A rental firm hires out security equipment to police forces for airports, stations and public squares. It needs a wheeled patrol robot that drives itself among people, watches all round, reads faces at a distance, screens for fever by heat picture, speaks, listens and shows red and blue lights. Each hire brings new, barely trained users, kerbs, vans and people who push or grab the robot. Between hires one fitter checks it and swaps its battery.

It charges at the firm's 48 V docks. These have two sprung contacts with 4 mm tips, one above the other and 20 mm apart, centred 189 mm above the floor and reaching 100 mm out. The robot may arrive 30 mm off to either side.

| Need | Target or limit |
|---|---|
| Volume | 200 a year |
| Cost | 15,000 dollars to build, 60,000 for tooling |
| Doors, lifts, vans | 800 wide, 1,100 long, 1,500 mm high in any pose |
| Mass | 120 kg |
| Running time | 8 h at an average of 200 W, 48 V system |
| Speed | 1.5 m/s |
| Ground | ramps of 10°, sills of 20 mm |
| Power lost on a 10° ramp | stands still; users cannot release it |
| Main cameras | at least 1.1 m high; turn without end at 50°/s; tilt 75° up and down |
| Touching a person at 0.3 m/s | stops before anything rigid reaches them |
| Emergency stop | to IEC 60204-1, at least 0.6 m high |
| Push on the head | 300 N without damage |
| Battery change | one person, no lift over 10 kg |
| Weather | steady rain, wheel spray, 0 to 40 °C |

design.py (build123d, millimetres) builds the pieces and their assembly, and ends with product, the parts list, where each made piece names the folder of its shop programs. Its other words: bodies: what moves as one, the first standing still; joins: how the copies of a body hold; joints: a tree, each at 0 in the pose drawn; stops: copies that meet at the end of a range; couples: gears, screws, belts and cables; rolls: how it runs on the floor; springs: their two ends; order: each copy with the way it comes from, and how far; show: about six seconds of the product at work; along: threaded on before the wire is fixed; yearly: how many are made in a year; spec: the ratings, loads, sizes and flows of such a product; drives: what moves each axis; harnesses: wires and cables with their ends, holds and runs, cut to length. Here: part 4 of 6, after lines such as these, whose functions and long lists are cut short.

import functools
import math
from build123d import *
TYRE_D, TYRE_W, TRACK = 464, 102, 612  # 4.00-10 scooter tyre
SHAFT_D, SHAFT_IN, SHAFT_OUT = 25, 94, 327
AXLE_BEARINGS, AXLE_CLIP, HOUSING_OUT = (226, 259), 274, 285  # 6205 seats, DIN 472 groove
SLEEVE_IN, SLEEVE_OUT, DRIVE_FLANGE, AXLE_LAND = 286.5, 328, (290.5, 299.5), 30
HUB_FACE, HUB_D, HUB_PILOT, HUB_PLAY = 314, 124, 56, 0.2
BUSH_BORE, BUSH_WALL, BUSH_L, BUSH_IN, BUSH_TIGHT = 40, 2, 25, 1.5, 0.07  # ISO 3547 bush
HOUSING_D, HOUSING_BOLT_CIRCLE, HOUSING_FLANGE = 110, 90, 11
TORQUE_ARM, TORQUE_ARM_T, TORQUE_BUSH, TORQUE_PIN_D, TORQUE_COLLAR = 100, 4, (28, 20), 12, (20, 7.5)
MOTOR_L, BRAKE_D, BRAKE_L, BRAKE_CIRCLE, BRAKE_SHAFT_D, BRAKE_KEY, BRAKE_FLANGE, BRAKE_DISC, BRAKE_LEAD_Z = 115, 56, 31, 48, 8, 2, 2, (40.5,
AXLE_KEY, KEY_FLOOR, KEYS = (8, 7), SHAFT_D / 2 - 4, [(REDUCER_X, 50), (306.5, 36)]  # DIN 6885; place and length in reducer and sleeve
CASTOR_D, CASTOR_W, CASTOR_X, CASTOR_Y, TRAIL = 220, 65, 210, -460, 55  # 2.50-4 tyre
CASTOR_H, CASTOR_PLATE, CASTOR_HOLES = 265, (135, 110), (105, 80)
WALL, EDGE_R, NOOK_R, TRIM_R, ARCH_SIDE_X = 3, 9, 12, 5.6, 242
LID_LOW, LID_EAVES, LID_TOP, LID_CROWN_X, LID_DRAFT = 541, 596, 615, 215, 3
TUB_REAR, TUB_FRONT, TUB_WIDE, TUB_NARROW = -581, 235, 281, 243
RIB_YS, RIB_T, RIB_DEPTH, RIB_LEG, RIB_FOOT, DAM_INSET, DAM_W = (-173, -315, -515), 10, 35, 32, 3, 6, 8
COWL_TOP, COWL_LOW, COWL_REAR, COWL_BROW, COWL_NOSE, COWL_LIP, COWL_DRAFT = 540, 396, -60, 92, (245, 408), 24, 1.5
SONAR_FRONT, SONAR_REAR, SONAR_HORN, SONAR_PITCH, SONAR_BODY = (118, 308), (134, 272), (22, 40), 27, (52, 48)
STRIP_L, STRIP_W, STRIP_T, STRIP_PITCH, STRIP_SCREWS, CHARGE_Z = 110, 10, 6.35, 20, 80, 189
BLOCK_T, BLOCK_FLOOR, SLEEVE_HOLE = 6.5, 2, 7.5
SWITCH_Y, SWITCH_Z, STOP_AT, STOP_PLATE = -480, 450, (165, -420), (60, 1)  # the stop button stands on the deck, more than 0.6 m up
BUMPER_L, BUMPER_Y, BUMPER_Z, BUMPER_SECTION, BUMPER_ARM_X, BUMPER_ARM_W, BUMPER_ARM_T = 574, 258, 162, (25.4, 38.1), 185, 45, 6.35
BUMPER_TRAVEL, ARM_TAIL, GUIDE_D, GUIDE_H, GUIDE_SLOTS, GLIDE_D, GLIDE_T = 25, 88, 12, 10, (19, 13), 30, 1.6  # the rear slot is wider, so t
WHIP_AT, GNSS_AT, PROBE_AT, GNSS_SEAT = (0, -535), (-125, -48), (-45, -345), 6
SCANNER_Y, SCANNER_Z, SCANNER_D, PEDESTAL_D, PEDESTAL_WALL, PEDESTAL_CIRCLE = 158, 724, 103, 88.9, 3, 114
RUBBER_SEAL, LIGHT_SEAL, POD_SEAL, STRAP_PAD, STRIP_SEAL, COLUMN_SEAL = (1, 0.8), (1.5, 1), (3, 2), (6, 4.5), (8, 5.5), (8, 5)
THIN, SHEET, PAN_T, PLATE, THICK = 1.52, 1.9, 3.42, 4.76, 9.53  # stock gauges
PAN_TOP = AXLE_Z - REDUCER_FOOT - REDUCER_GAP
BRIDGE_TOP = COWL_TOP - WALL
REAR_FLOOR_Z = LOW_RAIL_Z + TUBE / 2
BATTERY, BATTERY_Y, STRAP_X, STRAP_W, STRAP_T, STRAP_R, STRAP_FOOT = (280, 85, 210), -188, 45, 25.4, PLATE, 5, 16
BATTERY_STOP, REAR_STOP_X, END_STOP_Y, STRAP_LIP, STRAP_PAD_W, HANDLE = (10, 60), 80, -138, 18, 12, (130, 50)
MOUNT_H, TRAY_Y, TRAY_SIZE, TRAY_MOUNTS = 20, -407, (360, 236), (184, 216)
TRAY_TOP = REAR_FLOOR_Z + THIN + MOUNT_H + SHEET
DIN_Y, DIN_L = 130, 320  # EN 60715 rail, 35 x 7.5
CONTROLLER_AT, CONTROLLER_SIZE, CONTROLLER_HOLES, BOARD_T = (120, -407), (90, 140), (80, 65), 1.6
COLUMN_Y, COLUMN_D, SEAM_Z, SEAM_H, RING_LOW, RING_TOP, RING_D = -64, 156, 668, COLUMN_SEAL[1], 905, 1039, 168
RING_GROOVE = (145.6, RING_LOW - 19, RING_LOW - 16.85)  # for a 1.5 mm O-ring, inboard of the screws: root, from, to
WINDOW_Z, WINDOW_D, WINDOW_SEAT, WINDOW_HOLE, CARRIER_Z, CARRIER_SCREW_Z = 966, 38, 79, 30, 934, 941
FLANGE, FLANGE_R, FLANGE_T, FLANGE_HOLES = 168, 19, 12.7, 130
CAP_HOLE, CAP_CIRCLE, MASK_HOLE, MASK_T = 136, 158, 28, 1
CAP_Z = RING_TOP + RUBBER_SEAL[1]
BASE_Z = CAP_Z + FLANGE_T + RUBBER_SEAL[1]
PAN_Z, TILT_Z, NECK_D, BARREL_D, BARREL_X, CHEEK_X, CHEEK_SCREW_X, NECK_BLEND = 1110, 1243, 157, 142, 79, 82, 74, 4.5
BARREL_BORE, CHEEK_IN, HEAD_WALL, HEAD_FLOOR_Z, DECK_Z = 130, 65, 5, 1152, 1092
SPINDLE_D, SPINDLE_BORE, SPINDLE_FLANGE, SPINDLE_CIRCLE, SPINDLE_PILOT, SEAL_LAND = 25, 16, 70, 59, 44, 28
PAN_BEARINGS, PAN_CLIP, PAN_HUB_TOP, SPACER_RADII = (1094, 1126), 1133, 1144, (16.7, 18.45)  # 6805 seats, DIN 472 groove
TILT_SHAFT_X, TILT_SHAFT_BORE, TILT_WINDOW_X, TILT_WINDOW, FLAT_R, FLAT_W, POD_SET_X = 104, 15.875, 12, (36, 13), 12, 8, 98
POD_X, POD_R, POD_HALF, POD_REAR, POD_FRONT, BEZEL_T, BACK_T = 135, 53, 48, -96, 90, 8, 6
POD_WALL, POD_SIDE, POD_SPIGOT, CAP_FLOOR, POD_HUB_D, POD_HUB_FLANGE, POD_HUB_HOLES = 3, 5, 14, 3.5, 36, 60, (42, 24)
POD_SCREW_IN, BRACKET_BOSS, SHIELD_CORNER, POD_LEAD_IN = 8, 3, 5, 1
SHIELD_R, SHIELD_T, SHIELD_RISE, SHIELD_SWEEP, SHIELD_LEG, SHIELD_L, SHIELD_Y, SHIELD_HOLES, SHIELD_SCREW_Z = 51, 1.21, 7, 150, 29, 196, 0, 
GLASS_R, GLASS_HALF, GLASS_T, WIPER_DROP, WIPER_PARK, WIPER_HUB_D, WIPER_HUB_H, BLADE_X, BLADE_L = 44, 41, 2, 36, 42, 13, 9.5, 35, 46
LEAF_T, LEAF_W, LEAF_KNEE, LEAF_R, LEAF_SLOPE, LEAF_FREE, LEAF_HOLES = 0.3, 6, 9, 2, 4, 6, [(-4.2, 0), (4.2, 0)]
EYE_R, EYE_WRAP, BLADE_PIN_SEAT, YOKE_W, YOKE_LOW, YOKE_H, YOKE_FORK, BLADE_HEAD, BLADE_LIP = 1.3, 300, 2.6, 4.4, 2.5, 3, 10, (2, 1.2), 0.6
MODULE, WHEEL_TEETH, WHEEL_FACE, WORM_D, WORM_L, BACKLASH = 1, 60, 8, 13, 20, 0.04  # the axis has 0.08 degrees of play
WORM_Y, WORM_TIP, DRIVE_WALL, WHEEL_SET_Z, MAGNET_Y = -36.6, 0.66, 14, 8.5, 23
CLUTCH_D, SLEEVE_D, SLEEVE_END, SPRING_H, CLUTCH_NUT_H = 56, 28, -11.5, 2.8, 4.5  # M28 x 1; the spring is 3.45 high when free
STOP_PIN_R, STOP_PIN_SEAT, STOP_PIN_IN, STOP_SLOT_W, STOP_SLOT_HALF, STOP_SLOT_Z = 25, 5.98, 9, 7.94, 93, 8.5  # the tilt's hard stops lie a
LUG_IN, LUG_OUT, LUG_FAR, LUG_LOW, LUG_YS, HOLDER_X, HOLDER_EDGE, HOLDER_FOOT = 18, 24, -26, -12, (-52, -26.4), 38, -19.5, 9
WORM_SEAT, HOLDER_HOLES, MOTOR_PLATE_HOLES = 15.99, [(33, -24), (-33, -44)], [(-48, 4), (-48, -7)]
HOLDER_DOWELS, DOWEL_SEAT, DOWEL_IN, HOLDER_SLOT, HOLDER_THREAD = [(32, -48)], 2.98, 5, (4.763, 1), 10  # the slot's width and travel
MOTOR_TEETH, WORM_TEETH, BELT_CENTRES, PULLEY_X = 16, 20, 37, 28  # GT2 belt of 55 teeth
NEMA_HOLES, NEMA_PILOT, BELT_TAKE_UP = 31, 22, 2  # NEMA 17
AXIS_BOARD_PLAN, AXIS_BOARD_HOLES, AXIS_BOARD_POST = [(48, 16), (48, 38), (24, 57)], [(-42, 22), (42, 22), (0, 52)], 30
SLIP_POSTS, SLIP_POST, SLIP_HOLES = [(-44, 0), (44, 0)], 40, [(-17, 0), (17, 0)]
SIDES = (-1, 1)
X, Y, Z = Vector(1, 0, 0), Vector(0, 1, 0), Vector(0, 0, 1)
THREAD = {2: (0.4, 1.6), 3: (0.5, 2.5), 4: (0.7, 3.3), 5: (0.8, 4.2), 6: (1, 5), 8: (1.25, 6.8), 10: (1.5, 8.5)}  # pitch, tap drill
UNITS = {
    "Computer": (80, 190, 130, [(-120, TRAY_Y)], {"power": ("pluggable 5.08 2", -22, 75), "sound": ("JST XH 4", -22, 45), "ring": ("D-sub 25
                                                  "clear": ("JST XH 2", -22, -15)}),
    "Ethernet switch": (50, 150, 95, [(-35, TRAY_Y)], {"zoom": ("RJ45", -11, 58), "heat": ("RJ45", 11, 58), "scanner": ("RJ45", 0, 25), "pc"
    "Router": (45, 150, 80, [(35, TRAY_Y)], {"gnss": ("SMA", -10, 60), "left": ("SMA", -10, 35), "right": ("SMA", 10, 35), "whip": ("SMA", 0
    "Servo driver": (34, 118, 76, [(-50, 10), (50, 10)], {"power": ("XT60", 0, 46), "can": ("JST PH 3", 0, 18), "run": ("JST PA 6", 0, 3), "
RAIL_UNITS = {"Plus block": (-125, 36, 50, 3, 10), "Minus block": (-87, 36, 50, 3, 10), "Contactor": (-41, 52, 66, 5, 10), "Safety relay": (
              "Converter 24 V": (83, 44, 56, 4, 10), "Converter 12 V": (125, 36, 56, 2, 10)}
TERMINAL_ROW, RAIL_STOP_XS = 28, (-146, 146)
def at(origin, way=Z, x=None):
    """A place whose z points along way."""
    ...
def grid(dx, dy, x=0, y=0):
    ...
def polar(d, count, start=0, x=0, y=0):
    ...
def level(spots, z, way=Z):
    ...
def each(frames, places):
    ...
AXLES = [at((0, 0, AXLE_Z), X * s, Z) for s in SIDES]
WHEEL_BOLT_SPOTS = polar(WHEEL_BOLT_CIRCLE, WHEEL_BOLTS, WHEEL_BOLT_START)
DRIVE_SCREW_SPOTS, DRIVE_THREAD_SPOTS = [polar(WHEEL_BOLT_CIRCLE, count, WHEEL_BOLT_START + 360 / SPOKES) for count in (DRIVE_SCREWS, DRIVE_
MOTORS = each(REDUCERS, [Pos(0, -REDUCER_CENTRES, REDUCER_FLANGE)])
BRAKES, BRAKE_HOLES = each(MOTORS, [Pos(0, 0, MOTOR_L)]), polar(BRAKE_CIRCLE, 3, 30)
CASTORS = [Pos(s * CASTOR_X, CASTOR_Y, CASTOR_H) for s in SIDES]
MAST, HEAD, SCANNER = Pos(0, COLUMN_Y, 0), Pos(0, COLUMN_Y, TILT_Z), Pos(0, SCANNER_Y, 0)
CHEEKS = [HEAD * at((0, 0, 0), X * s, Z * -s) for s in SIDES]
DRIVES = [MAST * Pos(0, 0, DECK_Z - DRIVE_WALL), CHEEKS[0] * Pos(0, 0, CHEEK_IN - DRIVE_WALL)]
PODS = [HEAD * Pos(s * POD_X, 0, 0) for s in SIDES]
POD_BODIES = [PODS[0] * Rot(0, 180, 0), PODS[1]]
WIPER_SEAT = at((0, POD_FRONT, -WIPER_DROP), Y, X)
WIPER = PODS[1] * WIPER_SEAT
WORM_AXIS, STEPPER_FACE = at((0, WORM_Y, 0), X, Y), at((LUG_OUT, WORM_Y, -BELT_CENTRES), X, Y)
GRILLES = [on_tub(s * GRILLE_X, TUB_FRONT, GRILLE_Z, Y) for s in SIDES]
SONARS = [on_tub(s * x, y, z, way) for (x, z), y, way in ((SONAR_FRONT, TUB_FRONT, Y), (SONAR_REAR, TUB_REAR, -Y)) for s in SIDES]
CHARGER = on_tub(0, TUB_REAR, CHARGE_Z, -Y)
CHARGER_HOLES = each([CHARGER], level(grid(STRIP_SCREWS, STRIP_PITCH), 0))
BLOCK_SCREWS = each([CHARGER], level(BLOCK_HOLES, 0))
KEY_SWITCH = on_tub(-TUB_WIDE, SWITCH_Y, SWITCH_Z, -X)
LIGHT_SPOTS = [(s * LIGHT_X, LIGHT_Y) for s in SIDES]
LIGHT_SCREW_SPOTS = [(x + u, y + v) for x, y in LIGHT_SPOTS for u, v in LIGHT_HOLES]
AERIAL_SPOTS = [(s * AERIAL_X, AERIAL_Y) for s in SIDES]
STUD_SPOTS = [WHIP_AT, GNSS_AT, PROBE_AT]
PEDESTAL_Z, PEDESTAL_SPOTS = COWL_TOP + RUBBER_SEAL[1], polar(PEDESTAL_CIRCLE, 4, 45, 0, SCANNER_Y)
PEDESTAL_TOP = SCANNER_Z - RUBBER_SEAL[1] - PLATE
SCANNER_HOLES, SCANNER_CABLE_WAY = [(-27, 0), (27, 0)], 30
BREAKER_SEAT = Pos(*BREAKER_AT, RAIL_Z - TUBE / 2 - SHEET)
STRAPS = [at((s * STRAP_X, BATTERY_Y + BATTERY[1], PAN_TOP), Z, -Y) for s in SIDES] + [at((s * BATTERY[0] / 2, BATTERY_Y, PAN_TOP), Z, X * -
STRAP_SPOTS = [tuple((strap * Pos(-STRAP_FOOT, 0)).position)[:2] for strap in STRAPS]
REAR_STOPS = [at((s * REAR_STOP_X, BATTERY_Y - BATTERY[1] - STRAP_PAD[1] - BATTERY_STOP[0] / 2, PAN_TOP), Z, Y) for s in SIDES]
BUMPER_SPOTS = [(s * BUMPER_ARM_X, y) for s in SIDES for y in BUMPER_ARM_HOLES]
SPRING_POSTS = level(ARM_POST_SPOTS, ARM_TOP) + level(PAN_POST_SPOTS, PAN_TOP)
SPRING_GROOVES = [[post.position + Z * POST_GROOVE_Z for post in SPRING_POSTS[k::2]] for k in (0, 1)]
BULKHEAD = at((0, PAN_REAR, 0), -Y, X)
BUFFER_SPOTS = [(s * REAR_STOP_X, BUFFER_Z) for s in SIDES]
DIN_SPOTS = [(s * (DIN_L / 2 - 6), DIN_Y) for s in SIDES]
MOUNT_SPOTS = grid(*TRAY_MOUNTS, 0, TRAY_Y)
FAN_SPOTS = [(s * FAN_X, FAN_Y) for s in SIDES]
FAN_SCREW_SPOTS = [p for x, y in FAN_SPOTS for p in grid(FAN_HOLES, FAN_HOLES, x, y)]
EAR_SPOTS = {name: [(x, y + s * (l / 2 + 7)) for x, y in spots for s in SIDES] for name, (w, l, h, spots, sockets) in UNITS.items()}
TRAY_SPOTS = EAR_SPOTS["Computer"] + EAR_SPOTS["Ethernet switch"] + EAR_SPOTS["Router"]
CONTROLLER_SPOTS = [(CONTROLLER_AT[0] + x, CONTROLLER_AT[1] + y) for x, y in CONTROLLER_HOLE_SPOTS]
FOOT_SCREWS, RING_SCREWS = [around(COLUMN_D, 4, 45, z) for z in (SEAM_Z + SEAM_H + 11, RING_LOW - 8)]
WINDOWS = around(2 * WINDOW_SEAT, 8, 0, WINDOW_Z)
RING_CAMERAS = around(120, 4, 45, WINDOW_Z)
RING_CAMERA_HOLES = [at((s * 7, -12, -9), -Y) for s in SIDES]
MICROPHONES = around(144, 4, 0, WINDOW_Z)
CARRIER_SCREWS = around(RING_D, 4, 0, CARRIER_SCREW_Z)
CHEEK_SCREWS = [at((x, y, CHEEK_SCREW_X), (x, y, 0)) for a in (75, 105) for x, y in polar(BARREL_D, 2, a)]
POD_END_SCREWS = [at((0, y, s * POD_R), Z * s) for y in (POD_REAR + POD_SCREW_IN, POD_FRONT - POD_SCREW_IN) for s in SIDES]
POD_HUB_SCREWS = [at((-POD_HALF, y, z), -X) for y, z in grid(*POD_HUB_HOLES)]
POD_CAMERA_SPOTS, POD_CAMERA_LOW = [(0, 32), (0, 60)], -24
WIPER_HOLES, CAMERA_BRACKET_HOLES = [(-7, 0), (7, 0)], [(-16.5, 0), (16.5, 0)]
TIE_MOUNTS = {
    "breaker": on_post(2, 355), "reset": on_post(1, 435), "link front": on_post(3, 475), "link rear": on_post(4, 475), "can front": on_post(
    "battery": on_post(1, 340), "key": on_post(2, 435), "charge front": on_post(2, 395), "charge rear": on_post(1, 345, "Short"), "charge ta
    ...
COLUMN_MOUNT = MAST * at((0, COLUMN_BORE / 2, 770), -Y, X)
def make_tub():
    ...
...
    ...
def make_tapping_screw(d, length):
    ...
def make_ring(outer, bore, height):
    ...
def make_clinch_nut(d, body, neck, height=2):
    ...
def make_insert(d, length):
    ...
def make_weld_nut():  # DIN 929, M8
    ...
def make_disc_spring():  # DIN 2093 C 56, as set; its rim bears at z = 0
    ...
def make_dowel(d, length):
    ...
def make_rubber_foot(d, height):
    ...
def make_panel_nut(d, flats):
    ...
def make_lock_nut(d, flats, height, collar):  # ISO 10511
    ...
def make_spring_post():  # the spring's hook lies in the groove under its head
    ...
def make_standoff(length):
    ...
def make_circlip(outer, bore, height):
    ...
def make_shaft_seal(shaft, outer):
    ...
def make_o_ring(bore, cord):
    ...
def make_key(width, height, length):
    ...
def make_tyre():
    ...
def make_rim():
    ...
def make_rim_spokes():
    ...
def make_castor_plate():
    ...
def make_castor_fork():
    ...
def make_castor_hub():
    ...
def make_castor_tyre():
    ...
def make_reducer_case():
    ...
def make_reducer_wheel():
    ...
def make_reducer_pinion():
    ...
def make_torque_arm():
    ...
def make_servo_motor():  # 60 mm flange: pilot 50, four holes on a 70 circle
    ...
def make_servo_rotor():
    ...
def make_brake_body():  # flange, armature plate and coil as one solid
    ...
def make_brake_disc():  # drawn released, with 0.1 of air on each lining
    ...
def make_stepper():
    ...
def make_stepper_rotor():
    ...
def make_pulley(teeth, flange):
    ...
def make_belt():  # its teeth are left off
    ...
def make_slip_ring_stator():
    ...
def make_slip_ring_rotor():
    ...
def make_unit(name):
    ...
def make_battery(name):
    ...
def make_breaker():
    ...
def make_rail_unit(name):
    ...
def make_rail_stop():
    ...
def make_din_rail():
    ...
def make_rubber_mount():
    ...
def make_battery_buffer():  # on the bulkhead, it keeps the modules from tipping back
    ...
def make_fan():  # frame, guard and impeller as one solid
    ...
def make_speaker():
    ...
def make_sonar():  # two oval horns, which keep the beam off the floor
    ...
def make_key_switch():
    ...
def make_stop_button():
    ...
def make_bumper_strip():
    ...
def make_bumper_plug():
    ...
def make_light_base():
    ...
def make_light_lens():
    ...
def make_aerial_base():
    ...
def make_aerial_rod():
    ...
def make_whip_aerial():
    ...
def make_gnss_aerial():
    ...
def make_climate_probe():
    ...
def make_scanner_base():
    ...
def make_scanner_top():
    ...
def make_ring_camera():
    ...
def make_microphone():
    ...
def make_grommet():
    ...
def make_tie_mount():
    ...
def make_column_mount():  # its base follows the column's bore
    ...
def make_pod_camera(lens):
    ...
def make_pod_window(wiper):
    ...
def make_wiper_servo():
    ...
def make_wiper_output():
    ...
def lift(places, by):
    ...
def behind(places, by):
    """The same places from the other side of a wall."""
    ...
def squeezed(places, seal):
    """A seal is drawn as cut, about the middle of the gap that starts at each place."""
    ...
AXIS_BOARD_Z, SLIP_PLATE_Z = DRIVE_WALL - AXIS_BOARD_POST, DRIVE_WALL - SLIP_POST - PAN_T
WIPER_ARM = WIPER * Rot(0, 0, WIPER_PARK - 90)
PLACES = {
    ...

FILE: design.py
    "Servo screw": each(MOTORS, level(polar(70, 4, 45), 8)),
    "Brake body": BRAKES,
    "Brake disc": BRAKES,
    "Brake screw": each(BRAKES, level(BRAKE_HOLES, BRAKE_L)),
    "Wheel shaft": AXLES,
    "Axle housing": AXLES,
    "Drive sleeve": AXLES,
    "Wheel hub": AXLES,
    "Hub bush": lift(AXLES, HUB_IN + BUSH_IN),
    "Drive screw": each(AXLES, level(DRIVE_SCREW_SPOTS, HUB_FACE + 6)),
    "Axle bearing inner": each(AXLES, [Pos(0, 0, z) for z in AXLE_BEARINGS]),
    "Axle bearing outer": each(AXLES, [Pos(0, 0, z) for z in AXLE_BEARINGS]),
    "Axle circlip": lift(AXLES, AXLE_CLIP),
    "Axle ring": lift(AXLES, AXLE_CLIP),
    "Axle seal": lift(AXLES, HOUSING_OUT - 8),
    "Reducer key": each(AXLES, [at((KEY_FLOOR, 0, KEYS[0][0]), X, Z)]),
    "Hub key": each(AXLES, [at((KEY_FLOOR, 0, KEYS[1][0]), X, Z)]),
    "Housing screw": each(AXLES, level(polar(HOUSING_BOLT_CIRCLE, 4, 45), PAD_FACE + HOUSING_FLANGE)),
    "Hub washer": lift(AXLES, SLEEVE_OUT),
    "Hub screw": lift(AXLES, SLEEVE_OUT + 4),
    "Tyre": lift(AXLES, TRACK / 2),
    "Rim": lift(AXLES, TRACK / 2),
    "Rim spokes": lift(AXLES, TRACK / 2),
    "Wheel bolt": each(AXLES, level(WHEEL_BOLT_SPOTS, HUB_FACE + 6)),
    "Castor plate": CASTORS,
    "Castor fork": CASTORS,
    "Castor hub": each(CASTORS, [at((0, -TRAIL, CASTOR_D / 2 - CASTOR_H), X)]),
    "Castor tyre": each(CASTORS, [at((0, -TRAIL, CASTOR_D / 2 - CASTOR_H), X)]),
    "Castor bolt": each(CASTORS, level(grid(*CASTOR_HOLES), -4, -Z)),
    "Battery": [Pos(0, BATTERY_Y - BATTERY[1] / 2, PAN_TOP)],
    "Second battery": [Pos(0, BATTERY_Y + BATTERY[1] / 2, PAN_TOP)],
    "Battery stop": [Pos(s * ((BATTERY[0] + BATTERY_STOP[0]) / 2 + 1), END_STOP_Y, PAN_TOP) for s in SIDES] + REAR_STOPS,
    "Stop pad": each(REAR_STOPS, [Pos((BATTERY_STOP[0] + STRAP_PAD[0]) / 2, 0)]),
    "Battery buffer": each([BULKHEAD], level(BUFFER_SPOTS, 0, -Z)),
    "Buffer screw": each([BULKHEAD], level(BUFFER_SPOTS, THIN)),
    "Battery strap": STRAPS,
    "Strap pad": each(STRAPS, [Pos(STRAP_LIP - STRAP_PAD_W / 2, 0, STRAP_TOP - STRAP_PAD[0])]),
    "Strap screw": level(STRAP_SPOTS, PAN_TOP + STRAP_T),
    "Servo driver": level(UNITS["Servo driver"][3], PAN_TOP),
    "Driver screw": level(EAR_SPOTS["Servo driver"], PAN_TOP + 2),
    "Power rail": [Pos(0, DIN_Y, PAN_TOP)],
    "Rail screw": level(DIN_SPOTS, PAN_TOP + 1),
    "Breaker": [BREAKER_SEAT],
    "Breaker nut": lift([BREAKER_SEAT], SHEET),
    "Plus block": [Pos(RAIL_UNITS["Plus block"][0], DIN_Y, PAN_TOP)],
    "Minus block": [Pos(RAIL_UNITS["Minus block"][0], DIN_Y, PAN_TOP)],
    "Contactor": [Pos(RAIL_UNITS["Contactor"][0], DIN_Y, PAN_TOP)],
    "Safety relay": [Pos(RAIL_UNITS["Safety relay"][0], DIN_Y, PAN_TOP)],
    "Converter 24 V": [Pos(RAIL_UNITS["Converter 24 V"][0], DIN_Y, PAN_TOP)],
    "Converter 12 V": [Pos(RAIL_UNITS["Converter 12 V"][0], DIN_Y, PAN_TOP)],
    "Rail stop": [Pos(x, DIN_Y, PAN_TOP) for x in RAIL_STOP_XS],
    "Tray": [Pos(0, 0, TRAY_TOP)],
    "Tray skirt": [Pos(0, TRAY_Y, REAR_FLOOR_Z + THIN)],
    "Rubber mount": level(MOUNT_SPOTS, REAR_FLOOR_Z + THIN),
    "Mount screw": level(MOUNT_SPOTS, REAR_FLOOR_Z, -Z),
    "Tray screw": level(MOUNT_SPOTS, TRAY_TOP),
    "Tray nut": level(TRAY_SPOTS, TRAY_TOP - SHEET, -Z),
    "Tray standoff": level(CONTROLLER_SPOTS, TRAY_TOP - SHEET),
    "Computer": level(UNITS["Computer"][3], TRAY_TOP),
    "Ethernet switch": level(UNITS["Ethernet switch"][3], TRAY_TOP),
    "Router": level(UNITS["Router"][3], TRAY_TOP),
    "Unit screw": level(TRAY_SPOTS, TRAY_TOP + 2),
    "Controller board": level([CONTROLLER_AT], TRAY_TOP - SHEET + 8),
    "Controller screw": level(CONTROLLER_SPOTS, TRAY_TOP - SHEET + 8 + BOARD_T),
    "Fan": level(FAN_SPOTS, REAR_FLOOR_Z),
    "Fan screw": level(FAN_SCREW_SPOTS, REAR_FLOOR_Z + THIN),
    "Speaker": lift(GRILLES, -WALL),
    "Sonar": lift(SONARS, -WALL),
    "Charging block": [CHARGER],
    "Charging strip": each([CHARGER], [Pos(0, s * STRIP_PITCH / 2, BLOCK_FLOOR) for s in SIDES]),
    "Strip sleeve": lift(CHARGER_HOLES, -WALL),
    "Strip screw": behind(CHARGER_HOLES, WALL + 0.8),
    "Strip washer": behind(CHARGER_HOLES, WALL),
    "Block screw": lift(BLOCK_SCREWS, BLOCK_T),
    "Block washer": behind(BLOCK_SCREWS, WALL),
    "Block nut": behind(BLOCK_SCREWS, WALL + 0.8),
    "Key switch": [KEY_SWITCH],
    "Key switch nut": behind([KEY_SWITCH], WALL),
    "Stop plate": level([STOP_AT], LID_TOP),
    "Stop button": level([STOP_AT], LID_TOP + STOP_PLATE[1]),
    "Stop button nut": level([STOP_AT], LID_TOP - WALL, -Z),
    "Bumper bar": [at((-BUMPER_L / 2, BUMPER_Y + BUMPER_SECTION[0] / 2, BUMPER_Z), X, Y)],
    "Bumper arm": [at((s * BUMPER_ARM_X, 0, 0), Z, Y) for s in SIDES],
    "Bumper strip": [Pos(0, BUMPER_Y + BUMPER_SECTION[0], BUMPER_Z)],
    "Bumper plug": [at((s * BUMPER_L / 2, BUMPER_Y + BUMPER_SECTION[0] / 2, BUMPER_Z), X * s, Y) for s in SIDES],
    "Bumper sleeve": level(BUMPER_SPOTS, PAN_TOP),
    "Glide washer": level(BUMPER_SPOTS, PAN_TOP) + level(BUMPER_SPOTS, PAN_TOP + GUIDE_H - GLIDE_T),
    "Bumper washer": level(BUMPER_SPOTS, PAN_TOP + GUIDE_H),
    "Bumper screw": level(BUMPER_SPOTS, PAN_TOP + GUIDE_H + 2),
    "Spring post": SPRING_POSTS,
    "Bumper spring": [at(arm, pan - arm, Z.cross(pan - arm)) * Pos(0, 0, (SPRING_SPAN - RETURN_L) / 2) for arm, pan in SPRING_GROOVES],
    "Red light base": level([LIGHT_SPOTS[0]], LID_TOP + LIGHT_SEAL[1]),
    "Red light lens": level([LIGHT_SPOTS[0]], LID_TOP + LIGHT_SEAL[1]),
    "Blue light base": level([LIGHT_SPOTS[1]], LID_TOP + LIGHT_SEAL[1]),
    "Blue light lens": level([LIGHT_SPOTS[1]], LID_TOP + LIGHT_SEAL[1]),
    "Light gasket": squeezed(level(LIGHT_SPOTS, LID_TOP), LIGHT_SEAL),
    "Light spacer": level(LIGHT_SCREW_SPOTS, LID_TOP),
    "Light washer": level(LIGHT_SCREW_SPOTS, LID_TOP - WALL, -Z),
    "Light screw": level(LIGHT_SCREW_SPOTS, LID_TOP - WALL - 1, -Z),
    "Aerial base": level(AERIAL_SPOTS, LID_TOP),
    "Aerial rod": level(AERIAL_SPOTS, LID_TOP),
    "Aerial nut": level(AERIAL_SPOTS, LID_TOP - WALL, -Z),
    "Whip aerial": level([WHIP_AT], LID_TOP),
    "GNSS aerial": level([GNSS_AT], LID_TOP),
    "GNSS seat": level([GNSS_AT], LID_TOP),
    "Climate probe": level([PROBE_AT], LID_TOP),
    "Stud nut": level(STUD_SPOTS, LID_TOP - WALL, -Z),
    "Pedestal gasket": squeezed(lift([SCANNER], COWL_TOP), RUBBER_SEAL),
    "Pedestal foot": lift([SCANNER], PEDESTAL_Z),
    "Pedestal tube": lift([SCANNER], PEDESTAL_Z + PLATE),
    "Pedestal top": lift([SCANNER], PEDESTAL_TOP),
    "Pedestal washer": level(PEDESTAL_SPOTS, PEDESTAL_Z + PLATE),
    "Pedestal screw": level(PEDESTAL_SPOTS, PEDESTAL_Z + PLATE + 0.8),
    "Scanner gasket": squeezed(lift([SCANNER], PEDESTAL_TOP + PLATE), RUBBER_SEAL),
    "Scanner base": lift([SCANNER], SCANNER_Z),
    "Scanner window": lift([SCANNER], SCANNER_Z + 14),
    "Scanner top": lift([SCANNER], SCANNER_Z),
    "Scanner screw": each([SCANNER], level(SCANNER_HOLES, PEDESTAL_TOP, -Z)),
    "Foot flange": lift([MAST], BRIDGE_TOP),
    "Column foot": [MAST],
    "Foot screw": level(FOOT_SPOTS, FOOT_LOW),
    "Column gasket": squeezed(lift([MAST], SEAM_Z), COLUMN_SEAL),
    "Column": [MAST],
    "Column screw": lift(each([MAST], FOOT_SCREWS + RING_SCREWS), -0.3),
    "Camera ring": [MAST],
    "Camera carrier": [MAST],
    "Ring cap": lift([MAST], CAP_Z),
    "Ring O-ring": lift([MAST], sum(RING_GROOVE[1:]) / 2),
    "Ring gasket": squeezed(lift([MAST], RING_TOP), RUBBER_SEAL),
    "Base gasket": squeezed(lift([MAST], CAP_Z + FLANGE_T), RUBBER_SEAL),
    "Carrier washer": each([MAST], CARRIER_SCREWS),
    "Carrier screw": lift(each([MAST], CARRIER_SCREWS), 0.5),
    "Cap screw": each([MAST], level(polar(CAP_CIRCLE, 4, 30), CAP_Z + FLANGE_T - 0.3)),
    "Window mask": each([MAST], WINDOWS[1::2]),
    "Ring glass": lift(each([MAST], WINDOWS[1::2]), MASK_T),
    "Microphone mesh": each([MAST], WINDOWS[::2]),
    "Ring camera": each([MAST], RING_CAMERAS),
    "Ring camera screw": lift(each(each([MAST], RING_CAMERAS), RING_CAMERA_HOLES), WINDOW_Z - 12 - CARRIER_Z),
    "Microphone": lift(each([MAST], MICROPHONES), -12),
    "Pan base": [MAST],
    "Base screw": each([MAST], level(grid(FLANGE_HOLES, FLANGE_HOLES), BASE_Z + FLANGE_T)),
    "Base plug": lift(each([MAST], KEY_HOLES), -0.2),
    "Pan spindle": [MAST],
    "Bearing spacer": lift([MAST], PAN_BEARINGS[0] + 7),
    "Inner spacer": lift([MAST], PAN_BEARINGS[0] + 7),
    "Spindle screw": each([MAST], level(polar(SPINDLE_CIRCLE, 4, 45), HEAD_FLOOR_Z - 5, -Z)),
    "Head bearing inner": [MAST * Pos(0, 0, z) for z in PAN_BEARINGS] + lift(CHEEKS, CHEEK_IN + 2),
    "Head bearing outer": [MAST * Pos(0, 0, z) for z in PAN_BEARINGS] + lift(CHEEKS, CHEEK_IN + 2),
    "Base circlip": lift([MAST], PAN_CLIP),
    "Spindle circlip": lift([MAST], SPINDLE_CLIP - 1.2),
    "Head seal": lift([MAST], PAN_HUB_TOP - 7) + lift(CHEEKS, CHEEK_X - 7),
    "Head housing": [HEAD],
    "Drive cheek": CHEEKS[:1],
    "Idle cheek": CHEEKS[1:],
    "Cheek O-ring": lift(CHEEKS, sum(CHEEK_GROOVE[1:]) / 2),
    "Cheek screw": each(CHEEKS, CHEEK_SCREWS),
    "Tilt shaft": CHEEKS[1:],
    "Worm wheel": DRIVES,
    "Worm": each(DRIVES, [WORM_AXIS]),
    "Worm holder": DRIVES,
    "Motor plate": each(DRIVES, [STEPPER_FACE]),
    "Clutch hub": DRIVES,
    "Clutch spring": lift(DRIVES, -WHEEL_FACE / 2),
    "Clutch nut": lift(DRIVES, CLUTCH_NUT_Z),
    "Clutch set screw": each(DRIVES, [CLUTCH_SET]),
    "Stop pin": each(CHEEKS[:1], level([(STOP_PIN_R, 0)], CHEEK_IN + STOP_PIN_IN, -Z)),
    "Home magnet": each(DRIVES, [Pos(0, MAGNET_Y, CLUTCH_NUT_Z)]),
    "Worm bearing inner": each(DRIVES, [WORM_AXIS * Pos(0, 0, z) for z in (-LUG_OUT, LUG_OUT - 5)]),
    "Worm bearing outer": each(DRIVES, [WORM_AXIS * Pos(0, 0, z) for z in (-LUG_OUT, LUG_OUT - 5)]),
    "Holder washer": each(DRIVES, level(HOLDER_HOLES, HOLDER_FOOT, -Z)),
    "Holder screw": each(DRIVES, level(HOLDER_HOLES, HOLDER_FOOT - 0.8, -Z)),
    "Holder dowel": each(DRIVES, level(HOLDER_DOWELS, DRIVE_WALL + DOWEL_IN, -Z)),
    "Plate screw": each(DRIVES, [at((LUG_OUT + SHEET, y, z), X) for y, z in MOTOR_PLATE_HOLES]),
    "Stepper": each(DRIVES, [STEPPER_FACE]),
    "Stepper rotor": each(DRIVES, [STEPPER_FACE]),
    "Stepper screw": each(each(DRIVES, [STEPPER_FACE]), level(grid(NEMA_HOLES, NEMA_HOLES), SHEET)),
    "Motor pulley": each(DRIVES, lift([STEPPER_FACE], PULLEY_X - LUG_OUT)),
    "Worm pulley": each(DRIVES, lift([WORM_AXIS], PULLEY_X)),
    "Pulley set screw": each(DRIVES, [at((PULLEY_X + 3, WORM_Y + 6, z), Y) for z in (0, -BELT_CENTRES)]),
    "Belt": each(DRIVES, lift([STEPPER_FACE], PULLEY_X - LUG_OUT + 7.5)),
    "Axis board": each(DRIVES, [at((0, 0, AXIS_BOARD_Z), -Z, -X)]),
    "Board standoff": each(DRIVES, level(AXIS_BOARD_HOLES, DRIVE_WALL, -Z)),
    "Board screw": each(DRIVES, level(AXIS_BOARD_HOLES, AXIS_BOARD_Z - BOARD_T, -Z)),
    "Slip ring plate": lift(DRIVES[:1], SLIP_PLATE_Z),
    "Slip ring standoff": each(DRIVES[:1], level(SLIP_POSTS, DRIVE_WALL, -Z)),
    "Slip ring stator": lift(DRIVES[:1], SLIP_PLATE_Z),
    "Slip ring rotor": lift(DRIVES[:1], SLIP_PLATE_Z),
    "Slip ring screw": each(DRIVES[:1], level(SLIP_HOLES, SLIP_PLATE_Z - 2.5, -Z)),
    "Post screw": each(DRIVES[:1], level(SLIP_POSTS, SLIP_PLATE_Z, -Z)),
    "Pod hub": CHEEKS,
    "Pod body": POD_BODIES,
    "Pod bezel": PODS,
    "Pod back": PODS,
    "Pod hub O-ring": lift(CHEEKS, sum(POD_HUB_GROOVE[1:]) / 2),
    "Pod gasket": each(PODS, [Pos(0, POD_REAR + POD_SEAL[1] / 2, 0), Pos(0, POD_FRONT - POD_SEAL[1] / 2, 0)]),
    "Camera bracket": each(PODS, [Rot(0, 0, 90)]),
    "Bracket screw": each(each(PODS, [WIPER_SEAT]), level(CAMERA_BRACKET_HOLES, -BRACKET_BOSS - SHEET, -Z)),
    "Sun shield": [pod * Pos(0, SHIELD_Y, SHIELD_RISE) * Rot(0, 0, turn) for pod, turn in zip(PODS, (180, 0))],
    "Pod hub screw": lift(each(POD_BODIES, POD_HUB_SCREWS), POD_IN - CHEEK_X - 1.3),
    "Pod set screw": each(CHEEKS, [at((0, -FLAT_R - 6, POD_SET_X), -Y)]),
    "Pod washer": each(PODS, POD_END_SCREWS),
    "Pod insert": lift(each(PODS, POD_END_SCREWS), -POD_WALL - 0.3),
    "Pod screw": lift(each(PODS, POD_END_SCREWS), 0.5),
    "Shield screw": [pod * at((s * (SHIELD_R + SHIELD_T), SHIELD_Y + k * SHIELD_HOLES / 2, SHIELD_SCREW_Z), X * s) for pod, s in zip(PODS, SIDES) for k in SIDES],
    "Thermal camera": PODS[:1],
    "Zoom camera": PODS[1:],
    "Camera screw": each(PODS, level(POD_CAMERA_SPOTS, POD_CAMERA_LOW - SHEET, -Z)),
    "Thermal window": PODS[:1],
    "Zoom window": PODS[1:],
    "Wiper servo": [WIPER],
    "Wiper output": [WIPER_ARM],
    "Wiper screw": each([WIPER], level(WIPER_HOLES, BEZEL_T - GLASS_T - 2.5)),
    "Wiper hub": [WIPER_ARM],
    "Wiper arm": [WIPER_ARM],
    "Arm screw": each([WIPER_ARM], level(LEAF_HOLES, LEAF_Z + LEAF_T)),
    "Wiper yoke": [WIPER_ARM],
    "Blade pin": lift([WIPER_ARM * BLADE_PIN], -YOKE_FORK),
    "Wiper blade": [WIPER_ARM * Pos(BLADE_X, 0, BEZEL_T)],
    "Wiper O-ring": lift([WIPER], BEZEL_T - GLASS_T - 0.7),
    "Wiper set screw": lift([WIPER_ARM * WIPER_SET], -0.5),
    "Tie mount": [place for host, place in TIE_MOUNTS.values()],
    "Column mount": [COLUMN_MOUNT],
}


def placed(name, piece):
    return [place * piece for place in PLACES[name]]


if __name__ == "__main__":
    assembly = Compound(children=[
        *placed("Chassis pan", make_chassis_pan()),  # Chassis pan
        *placed("Pan nut M4", make_clinch_nut(4, 7.9, 5.4)),  # Pan nut M4
        *placed("Pan nut M6", make_clinch_nut(6, 11, 8.7, 4)),  # Pan nut M6
        *placed("Long post", make_long_post()),  # Long post
        *placed("Short post", make_short_post()),  # Short post
        *placed("Top rail", make_top_rail()),  # Top rail
        *placed("Low rail", make_low_rail()),  # Low rail
        *placed("Cross tube", make_cross_tube()),  # Cross tube
        *placed("Axle pad", make_axle_pad()),  # Axle pad
        *placed("Torque pin", make_torque_pin()),  # Torque pin
        *placed("Castor pad", make_castor_pad()),  # Castor pad
        *placed("Rear floor", make_rear_floor()),  # Rear floor
        *placed("Bulkhead", make_bulkhead()),  # Bulkhead
        *placed("Grommet", make_grommet()),  # Grommet
        *placed("Bridge", make_bridge()),  # Bridge
        *placed("Bridge nut", make_weld_nut()),  # Bridge nut
        *placed("Floor boss", make_floor_boss()),  # Floor boss
        *placed("Tail plate", make_tail_plate()),  # Tail plate
        *placed("Tail boss", make_tail_boss()),  # Tail boss
        *placed("Lid bracket", make_lid_bracket()),  # Lid bracket
        *placed("Lid nut", make_clinch_nut(5, 8.7, 6.4)),  # Lid nut
        *placed("Lid stay", make_lid_stay()),  # Lid stay
        *placed("Stay washer", make_ring(10, 5.3, 1)),  # Stay washer
        *placed("Stay screw", make_cap_screw(5, 40)),  # Stay screw
        *placed("Stay nut", make_lock_nut(5, 8, 4.7, 1.5)),  # Stay nut
        *placed("Stay rest", make_stay_rest()),  # Stay rest
        *placed("Breaker plate", make_breaker_plate()),  # Breaker plate
        *placed("Tub", make_tub()),  # Tub
        *placed("Lid", make_lid()),  # Lid
        *placed("Cowl", make_cowl()),  # Cowl
        *placed("Tub flange", make_tub_flange()),  # Tub flange
        *placed("Vent guard", make_vent_guard()),  # Vent guard
        *placed("Vent filter", make_vent_filter()),  # Vent filter
        *placed("Vent cover", make_vent_cover()),  # Vent cover
        *placed("Vent nut", make_clinch_nut(4, 7.9, 5.4)),  # Vent nut
        *placed("Vent screw", make_button_screw(4, 10)),  # Vent screw
        *placed("Axle gasket", make_axle_gasket()),  # Axle gasket
        *placed("Floor seal", make_floor_seal(SONAR_REAR[0] + 7, TUB_WIDE + 7)),  # Floor seal
        *placed("Tail seal", make_floor_seal(7 - SONAR_REAR[0], SONAR_REAR[0] - 7)),  # Tail seal
        *placed("Lid rib", make_lid_rib()),  # Lid rib
        *placed("Rib foot", make_rubber_foot(10, RIB_FOOT)),  # Rib foot
        *placed("Lid collar", make_lid_collar()),  # Lid collar
        *placed("Collar ring", make_collar_ring()),  # Collar ring
        *placed("Cowl dam", make_cowl_dam()),  # Cowl dam
        *placed("Cowl seal", make_cowl_seal()),  # Cowl seal

        *placed("Shell washer", make_ring(15, 5.3, 1)),  # Shell washer
        *placed("Tub screw", make_button_screw(5, 10)),  # Tub screw
        *placed("Lid washer", make_ring(15, 5.3, 1)),  # Lid washer
        *placed("Lid screw", make_button_screw(5, 12)),  # Lid screw
        *placed("Cowl screw", make_button_screw(5, 10)),  # Cowl screw
        *placed("Reducer case", make_reducer_case()),  # Reducer case
        *placed("Reducer wheel", make_reducer_wheel()),  # Reducer wheel
        *placed("Reducer pinion", make_reducer_pinion()),  # Reducer pinion
        *placed("Torque arm", make_torque_arm()),  # Torque arm
        *placed("Torque bush", make_ring(TORQUE_BUSH[0], TORQUE_PIN_D, TORQUE_BUSH[1])),  # Torque bush
        *placed("Reducer screw", make_cap_screw(8, 16)),  # Reducer screw
        *placed("Reducer circlip", make_circlip(29, 23.9, 1.2)),  # Reducer circlip
        *placed("Servo motor", make_servo_motor()),  # Servo motor
        *placed("Servo rotor", make_servo_rotor()),  # Servo rotor
        *placed("Servo screw", make_cap_screw(5, 16)),  # Servo screw
        *placed("Brake body", make_brake_body()),  # Brake body
        *placed("Brake disc", make_brake_disc()),  # Brake disc
        *placed("Brake screw", make_cap_screw(3, 40)),  # Brake screw
        *placed("Wheel shaft", make_wheel_shaft()),  # Wheel shaft
        *placed("Axle housing", make_axle_housing()),  # Axle housing
        *placed("Drive sleeve", make_drive_sleeve()),  # Drive sleeve
        *placed("Wheel hub", make_wheel_hub()),  # Wheel hub
        *placed("Hub bush", make_ring(HUB_BORE + BUSH_TIGHT, BUSH_BORE, BUSH_L)),  # Hub bush
        *placed("Drive screw", make_cap_screw(8, 30)),  # Drive screw
        *placed("Axle bearing inner", make_ring(33.6, 25, 15)),  # Axle bearing inner
        *placed("Axle bearing outer", make_ring(52, 33.7, 15)),  # Axle bearing outer
        *placed("Axle circlip", make_circlip(55, 46, 2)),  # Axle circlip
        *placed("Axle ring", make_ring(AXLE_LAND, SHAFT_D, SLEEVE_IN - AXLE_CLIP)),  # Axle ring
        *placed("Axle seal", make_shaft_seal(AXLE_LAND, 52)),  # Axle seal
        *placed("Reducer key", make_key(*AXLE_KEY, KEYS[0][1])),  # Reducer key
        *placed("Hub key", make_key(*AXLE_KEY, KEYS[1][1])),  # Hub key
        *placed("Housing screw", make_cap_screw(8, 20)),  # Housing screw
        *placed("Hub washer", make_ring(52, 8.4, 4)),  # Hub washer
        *placed("Hub screw", make_cap_screw(8, 20)),  # Hub screw
        *placed("Tyre", make_tyre()),  # Tyre
        *placed("Rim", make_rim()),  # Rim
        *placed("Rim spokes", make_rim_spokes()),  # Rim spokes
        *placed("Wheel bolt", make_cap_screw(8, 16)),  # Wheel bolt
        *placed("Castor plate", make_castor_plate()),  # Castor plate
        *placed("Castor fork", make_castor_fork()),  # Castor fork
        *placed("Castor hub", make_castor_hub()),  # Castor hub
        *placed("Castor tyre", make_castor_tyre()),  # Castor tyre
        *placed("Castor bolt", make_cap_screw(10, 16)),  # Castor bolt
        *placed("Battery", make_battery("Battery")),  # Battery
        *placed("Second battery", make_battery("Second battery")),  # Second battery
        *placed("Battery stop", make_battery_stop()),  # Battery stop
        *placed("Stop pad", make_stop_pad()),  # Stop pad
        *placed("Battery buffer", make_battery_buffer()),  # Battery buffer
        *placed("Buffer screw", make_button_screw(6, 8)),  # Buffer screw
        *placed("Battery strap", make_battery_strap()),  # Battery strap
        *placed("Strap pad", make_strap_pad()),  # Strap pad
        *placed("Strap screw", make_cap_screw(6, 12)),  # Strap screw
        *placed("Servo driver", make_unit("Servo driver")),  # Servo driver
        *placed("Driver screw", make_cap_screw(4, 8)),  # Driver screw
        *placed("Power rail", make_din_rail()),  # Power rail
        *placed("Rail screw", make_cap_screw(4, 8)),  # Rail screw
        *placed("Breaker", make_breaker()),  # Breaker
        *placed("Breaker nut", make_panel_nut(12, 17)),  # Breaker nut
        *placed("Plus block", make_rail_unit("Plus block")),  # Plus block
        *placed("Minus block", make_rail_unit("Minus block")),  # Minus block
        *placed("Contactor", make_rail_unit("Contactor")),  # Contactor
        *placed("Safety relay", make_rail_unit("Safety relay")),  # Safety relay
        *placed("Converter 24 V", make_rail_unit("Converter 24 V")),  # Converter 24 V
        *placed("Converter 12 V", make_rail_unit("Converter 12 V")),  # Converter 12 V
        *placed("Rail stop", make_rail_stop()),  # Rail stop
        *placed("Tray", make_tray()),  # Tray
        *placed("Tray skirt", make_tray_skirt()),  # Tray skirt
        *placed("Rubber mount", make_rubber_mount()),  # Rubber mount
        *placed("Mount screw", make_button_screw(6, 8)),  # Mount screw
        *placed("Tray screw", make_button_screw(6, 8)),  # Tray screw
        *placed("Tray nut", make_clinch_nut(4, 7.9, 5.4)),  # Tray nut
        *placed("Tray standoff", make_ring(4.2, 3, 8)),  # Tray standoff
        *placed("Computer", make_unit("Computer")),  # Computer
        *placed("Ethernet switch", make_unit("Ethernet switch")),  # Ethernet switch
        *placed("Router", make_unit("Router")),  # Router
        *placed("Unit screw", make_cap_screw(4, 8)),  # Unit screw
        *placed("Controller board", make_controller_board()),  # Controller board
        *placed("Controller screw", make_cap_screw(3, 6)),  # Controller screw
        *placed("Fan", make_fan()),  # Fan
        *placed("Fan screw", make_tapping_screw(4.2, 13)),  # Fan screw
        *placed("Speaker", make_speaker()),  # Speaker
        *placed("Sonar", make_sonar()),  # Sonar
        *placed("Charging block", make_charging_block()),  # Charging block
        *placed("Charging strip", make_charging_strip()),  # Charging strip
        *placed("Strip sleeve", make_ring(7, 4.3, WALL + BLOCK_FLOOR)),  # Strip sleeve
        *placed("Strip screw", make_cap_screw(4, 12)),  # Strip screw
        *placed("Strip washer", make_ring(9, 4.3, 0.8)),  # Strip washer
        *placed("Block screw", make_button_screw(3, 16)),  # Block screw
        *placed("Block washer", make_ring(9, 3.2, 0.8)),  # Block washer
        *placed("Block nut", make_lock_nut(3, 5.5, 2.4, 1.6)),  # Block nut
        *placed("Key switch", make_key_switch()),  # Key switch
        *placed("Key switch nut", make_panel_nut(19, 23)),  # Key switch nut
        *placed("Stop plate", make_ring(STOP_PLATE[0], 22.4, STOP_PLATE[1])),  # Stop plate
        *placed("Stop button", make_stop_button()),  # Stop button
        *placed("Stop button nut", make_panel_nut(22, 27)),  # Stop button nut
        *placed("Bumper bar", make_bumper_bar()),  # Bumper bar
        *placed("Bumper arm", make_bumper_arm()),  # Bumper arm
        *placed("Bumper strip", make_bumper_strip()),  # Bumper strip
        *placed("Bumper plug", make_bumper_plug()),  # Bumper plug
        *placed("Bumper sleeve", make_ring(GUIDE_D, 6.2, GUIDE_H)),  # Bumper sleeve
        *placed("Glide washer", make_ring(GLIDE_D, GUIDE_D + 0.3, GLIDE_T)),  # Glide washer
        *placed("Bumper washer", make_ring(GLIDE_D, 6.4, 2)),  # Bumper washer
        *placed("Bumper screw", make_cap_screw(6, 20)),  # Bumper screw
        *placed("Spring post", make_spring_post()),  # Spring post
        *placed("Bumper spring", make_bumper_spring()),  # Bumper spring
        *placed("Red light base", make_light_base()),  # Red light base
        *placed("Red light lens", make_light_lens()),  # Red light lens
        *placed("Blue light base", make_light_base()),  # Blue light base
        *placed("Blue light lens", make_light_lens()),  # Blue light lens
        *placed("Light gasket", make_light_gasket()),  # Light gasket
        *placed("Light spacer", make_ring(10, 5.3, 1)),  # Light spacer
        *placed("Light washer", make_ring(15, 5.3, 1)),  # Light washer
        *placed("Light screw", make_button_screw(5, 12)),  # Light screw
        *placed("Aerial base", make_aerial_base()),  # Aerial base
        *placed("Aerial rod", make_aerial_rod()),  # Aerial rod
        *placed("Aerial nut", make_panel_nut(16, 22)),  # Aerial nut
        *placed("Whip aerial", make_whip_aerial()),  # Whip aerial
        *placed("GNSS aerial", make_gnss_aerial()),  # GNSS aerial
        *placed("GNSS seat", make_ring(33, 12, GNSS_SEAT)),  # GNSS seat
        *placed("Climate probe", make_climate_probe()),  # Climate probe
        *placed("Stud nut", make_panel_nut(12, 17)),  # Stud nut
        *placed("Pedestal gasket", make_pedestal_gasket()),  # Pedestal gasket
        *placed("Pedestal foot", make_pedestal_foot()),  # Pedestal foot
        *placed("Pedestal tube", make_pedestal_tube()),  # Pedestal tube
        *placed("Pedestal top", make_pedestal_top()),  # Pedestal top
        *placed("Pedestal washer", make_ring(9, 4.3, 0.8)),  # Pedestal washer
        *placed("Pedestal screw", make_button_screw(4, 14)),  # Pedestal screw
        *placed("Scanner gasket", make_scanner_gasket()),  # Scanner gasket
        *placed("Scanner base", make_scanner_base()),  # Scanner base
        *placed("Scanner window", make_ring(SCANNER_D - 1, 0, 56)),  # Scanner window
        *placed("Scanner top", make_scanner_top()),  # Scanner top
        *placed("Scanner screw", make_cap_screw(5, 12)),  # Scanner screw
        *placed("Foot flange", make_foot_flange()),  # Foot flange
        *placed("Column foot", make_column_foot()),  # Column foot
        *placed("Foot screw", make_cap_screw(8, 22)),  # Foot screw
        *placed("Column gasket", make_column_gasket()),  # Column gasket
        *placed("Column", make_column()),  # Column
        *placed("Column screw", make_sunk_screw(4, 10)),  # Column screw
        *placed("Camera ring", make_camera_ring()),  # Camera ring
        *placed("Camera carrier", make_camera_carrier()),  # Camera carrier
        *placed("Ring cap", make_ring_cap()),  # Ring cap
        *placed("Ring O-ring", make_o_ring(145, 1.5)),  # Ring O-ring
        *placed("Ring gasket", make_ring_gasket()),  # Ring gasket
        *placed("Base gasket", make_base_gasket()),  # Base gasket
        *placed("Carrier washer", make_ring(7, 3.2, 0.5)),  # Carrier washer
        *placed("Carrier screw", make_tapping_screw(2.9, 19)),  # Carrier screw
        *placed("Cap screw", make_sunk_screw(4, 20)),  # Cap screw
        *placed("Window mask", make_window_mask()),  # Window mask
        *placed("Ring glass", make_ring(WINDOW_D - 2, 0, GLASS_T)),  # Ring glass
        *placed("Microphone mesh", make_ring(WINDOW_D - 0.4, 0, GLASS_T)),  # Microphone mesh
        *placed("Ring camera", make_ring_camera()),  # Ring camera
        *placed("Ring camera screw", make_cap_screw(3, 25)),  # Ring camera screw
        *placed("Microphone", make_microphone()),  # Microphone
        *placed("Pan base", make_pan_base()),  # Pan base
        *placed("Base screw", make_cap_screw(6, 25)),  # Base screw
        *placed("Base plug", make_set_screw(6, 6)),  # Base plug
        *placed("Pan spindle", make_pan_spindle()),  # Pan spindle
        *placed("Bearing spacer", make_bearing_spacer()),  # Bearing spacer
        *placed("Inner spacer", make_inner_spacer()),  # Inner spacer
        *placed("Spindle screw", make_cap_screw(4, 12)),  # Spindle screw
        *placed("Head bearing inner", make_ring(28.8, 25, 7)),  # Head bearing inner
        *placed("Head bearing outer", make_ring(37, 28.9, 7)),  # Head bearing outer
        *placed("Base circlip", make_circlip(39, 33, 1.5)),  # Base circlip
        *placed("Spindle circlip", make_circlip(29, 23.9, 1.2)),  # Spindle circlip
        *placed("Head seal", make_shaft_seal(28, 40)),  # Head seal
        *placed("Head housing", make_head_housing()),  # Head housing
        *placed("Drive cheek", make_drive_cheek()),  # Drive cheek
        *placed("Idle cheek", make_idle_cheek()),  # Idle cheek
        *placed("Cheek O-ring", make_o_ring(127, 1.5)),  # Cheek O-ring
        *placed("Cheek screw", make_button_screw(3, 12)),  # Cheek screw
        *placed("Tilt shaft", make_tilt_shaft()),  # Tilt shaft
        *placed("Worm wheel", make_worm_wheel()),  # Worm wheel
        *placed("Worm", make_worm()),  # Worm
        *placed("Worm holder", make_worm_holder()),  # Worm holder
        *placed("Motor plate", make_motor_plate()),  # Motor plate
        *placed("Clutch hub", make_clutch_hub()),  # Clutch hub
        *placed("Clutch spring", make_disc_spring()),  # Clutch spring
        *placed("Clutch nut", make_clutch_nut()),  # Clutch nut
        *placed("Clutch set screw", make_set_screw(5, 16)),  # Clutch set screw
        *placed("Stop pin", make_dowel(6, 14)),  # Stop pin
        *placed("Home magnet", make_ring(6, 0, 3)),  # Home magnet
        *placed("Worm bearing inner", make_ring(8.5, 5, 5)),  # Worm bearing inner
        *placed("Worm bearing outer", make_ring(16, 8.6, 5)),  # Worm bearing outer
        *placed("Holder washer", make_ring(9, 4.3, 0.8)),  # Holder washer
        *placed("Holder screw", make_cap_screw(4, 14)),  # Holder screw
        *placed("Holder dowel", make_dowel(3, 10)),  # Holder dowel
        *placed("Plate screw", make_cap_screw(3, 8)),  # Plate screw
        *placed("Stepper", make_stepper()),  # Stepper
        *placed("Stepper rotor", make_stepper_rotor()),  # Stepper rotor
        *placed("Stepper screw", make_cap_screw(3, 5)),  # Stepper screw
        *placed("Motor pulley", make_pulley(MOTOR_TEETH, 13)),  # Motor pulley
        *placed("Worm pulley", make_pulley(WORM_TEETH, 16)),  # Worm pulley
        *placed("Pulley set screw", make_set_screw(3, 4)),  # Pulley set screw
        *placed("Belt", make_belt()),  # Belt
        *placed("Axis board", make_axis_board()),  # Axis board
        *placed("Board standoff", make_standoff(AXIS_BOARD_POST)),  # Board standoff
        *placed("Board screw", make_cap_screw(3, 6)),  # Board screw
        *placed("Slip ring plate", make_slip_ring_plate()),  # Slip ring plate
        *placed("Slip ring standoff", make_standoff(SLIP_POST)),  # Slip ring standoff
        *placed("Slip ring stator", make_slip_ring_stator()),  # Slip ring stator
        *placed("Slip ring rotor", make_slip_ring_rotor()),  # Slip ring rotor
        *placed("Slip ring screw", make_cap_screw(3, 6)),  # Slip ring screw
        *placed("Post screw", make_cap_screw(3, 8)),  # Post screw
        *placed("Pod hub", make_pod_hub()),  # Pod hub
        *placed("Pod body", make_pod_body()),  # Pod body
        *placed("Pod bezel", make_pod_bezel()),  # Pod bezel
        *placed("Pod back", make_pod_back()),  # Pod back
        *placed("Pod hub O-ring", make_o_ring(33, 1.5)),  # Pod hub O-ring
        *placed("Pod gasket", make_pod_gasket()),  # Pod gasket
        *placed("Camera bracket", make_camera_bracket()),  # Camera bracket
        *placed("Bracket screw", make_tapping_screw(2.9, 9.5)),  # Bracket screw
        *placed("Sun shield", make_sun_shield()),  # Sun shield
        *placed("Pod hub screw", make_sunk_screw(3, 8)),  # Pod hub screw
        *placed("Pod set screw", make_set_screw(5, 6)),  # Pod set screw
        *placed("Pod washer", make_ring(7, 3.2, 0.5)),  # Pod washer
        *placed("Pod insert", make_insert(3, 4)),  # Pod insert
        *placed("Pod screw", make_button_screw(3, 8)),  # Pod screw
        *placed("Shield screw", make_button_screw(3, 8)),  # Shield screw
        *placed("Thermal camera", make_pod_camera(36)),  # Thermal camera
        *placed("Zoom camera", make_pod_camera(44)),  # Zoom camera
        *placed("Camera screw", make_cap_screw(3, 6)),  # Camera screw
        *placed("Thermal window", make_pod_window(False)),  # Thermal window
        *placed("Zoom window", make_pod_window(True)),  # Zoom window
        *placed("Wiper servo", make_wiper_servo()),  # Wiper servo
        *placed("Wiper output", make_wiper_output()),  # Wiper output
        *placed("Wiper screw", make_cap_screw(2, 6)),  # Wiper screw
        *placed("Wiper hub", make_wiper_hub()),  # Wiper hub
        *placed("Wiper arm", make_wiper_arm()),  # Wiper arm
        *placed("Arm screw", make_cap_screw(2, 5)),  # Arm screw
        *placed("Wiper yoke", make_wiper_yoke()),  # Wiper yoke
        *placed("Blade pin", make_dowel(2.5, YOKE_FORK)),  # Blade pin
        *placed("Wiper blade", make_wiper_blade()),  # Wiper blade
        *placed("Wiper O-ring", make_o_ring(3, 1)),  # Wiper O-ring
        *placed("Wiper set screw", make_set_screw(3, 5)),  # Wiper set screw
        *placed("Tie mount", make_tie_mount()),  # Tie mount
        *placed("Column mount", make_column_mount()),  # Column mount
    ])


def made(folder, material, finish, **more):
    return {"folder": folder, "material": material, "finish": finish, **more}


def bought(name, material, finish, grams, **more):
    return {"bought": name, "material": material, "finish": finish, "grams": grams, **more}


def tapped_holes(d, depth, places):
    return [{"male": False, "d": d, "pitch": THREAD[d][0], "from": p.position, "to": (p * Pos(0, 0, -depth)).position} for p in places]


def panel_thread(d, stud=0):
    return [{"male": bool(stud), "d": d, "pitch": 1, "from": [0, 0, 0], "to": [0, 0, -stud or 4]}]


def clutch_thread(male, low, high):
    return [{"male": male, "d": SLEEVE_D, "pitch": 1, "from": [0, 0, low], "to": [0, 0, high]}]


def standoff_threads(length):
    return [{"male": True, "d": 3, "pitch": 0.5, "from": [0, 0, 0], "to": [0, 0, -6]}, *tapped_holes(3, 7, [Pos(0, 0, length)])]


def every(*names):
    return [f"{name}-{k + 1}" for name in names for k in range(len(PLACES[name]))]


def half(k, *names):
    """The copies of the left side or pan drive (1), or of the right side or tilt drive (2)."""
    return [copy for name in names for copy in every(name)[(k - 1) * len(PLACES[name]) // 2:k * len(PLACES[name]) // 2]]


def place_of(copy):
    name, k = copy.rsplit("-", 1)
    return PLACES[name][int(k) - 1]


def mounts_on(*hosts):
    return [copy for copy, (host, place) in zip(every("Tie mount"), TIE_MOUNTS.values()) if host.startswith(hosts)]


def axis_of(place):
    return [round(v, 4) + 0 for v in Plane(place).z_dir]


def put(copies, way=None, travel=60, **more):
    return {"put": [copies] if isinstance(copies, str) else copies, **({"from": way, "travel": travel} if way is not None else {}), **more}


def driven(copies, travel=30):
    """Steps for screws, nuts and other pieces that come down their own z."""
    ways = {}
    for copy in copies:
        ways.setdefault(tuple(axis_of(place_of(copy))), []).append(copy)
    return [put(names, way, travel) for way, names in ways.items()]


def slipped(copies, rise, centre):
    """Steps for screws under an overhang: they come in from the side, toward the centre, and then go down their own z."""
    aside = [place_of(copy).position - centre.position for copy in copies]
    return [put(copy, path=[Vector(axis_of(place_of(copy))) * rise, Vector(way.X, way.Y).normalized() * 250]) for copy, way in zip(copies, aside)]


def group(name, *steps):
    return {"group": name, "steps": list(steps)}


def bearing(name, k):
    return [f"{name} bearing inner-{k}", f"{name} bearing outer-{k}"]


def joined(how, others, *copies):
    """Joins each copy to the one other, or to the others in turn."""
    others = [others] * len(copies) if isinstance(others, str) else others
    return [[copy, other, how] for copy, other in zip(copies, others, strict=True)]


def hinge(name, on, place, axis=None, **more):
    return {"name": name, "type": "hinge", "on": on, "moves": more.pop("moves", name), "at": place.position, "axis": axis or axis_of(place), **more}


REDUCER = "two-stage hypoid gearbox reducer size 50, 40 to 1, 130 N m, 90 percent efficient both ways, hollow output 25, 60 mm servo flange"
ARM_KIT = "torque arm for a size 50 gear unit, 100 long, with rubber bush, bore 12"
SERVO = "brushless servo motor 48 V 400 W, 3000 rpm, 1.27 N m, with 17-bit hollow encoder and a keyed second shaft end of 8"
BRAKE = "spring-applied brake 1 N m, 24 V 9 W, bore 8, 56 x 31, with steel flange and torque ring, set to 0.76 N m"
WHEEL = "scooter wheel 10 x 2.50, eight swept spokes, with tubeless tyre 4.00-10"
CASTOR = "swivel castor, top plate 135 x 110, air tyre 2.50-4, 75 kg"
RED_LIGHT, BLUE_LIGHT = [f"flat LED warning light 185 x 135, {colour}, 12 V 6 W, with brass inserts" for colour in ("red", "blue")]
AERIAL = "glass-fibre rod aerial for 5G, 575 long, sprung bulkhead base with sealing ring"
GNSS = "helical GNSS aerial 30 mm, M12 stud with rubber seat"
LIDAR = "16-line laser scanner 103 mm, PoE 9 W"
STEPPER = "NEMA stepper motor 17, 42 x 34, D shaft 5, 0.26 N m, with socket"
SLIP_RING = "capsule slip ring with driving peg, 3 ways of 5 A and 10 for signals and 100 Mbit Ethernet"
WIPER_SERVO = "micro servo 5 V, 0.18 N m, D shaft 3"
LARGE_WASHER = bought("large washer ISO7093 M5, 15 x 1", "stainless steel 304", "stainless steel", 1.2)
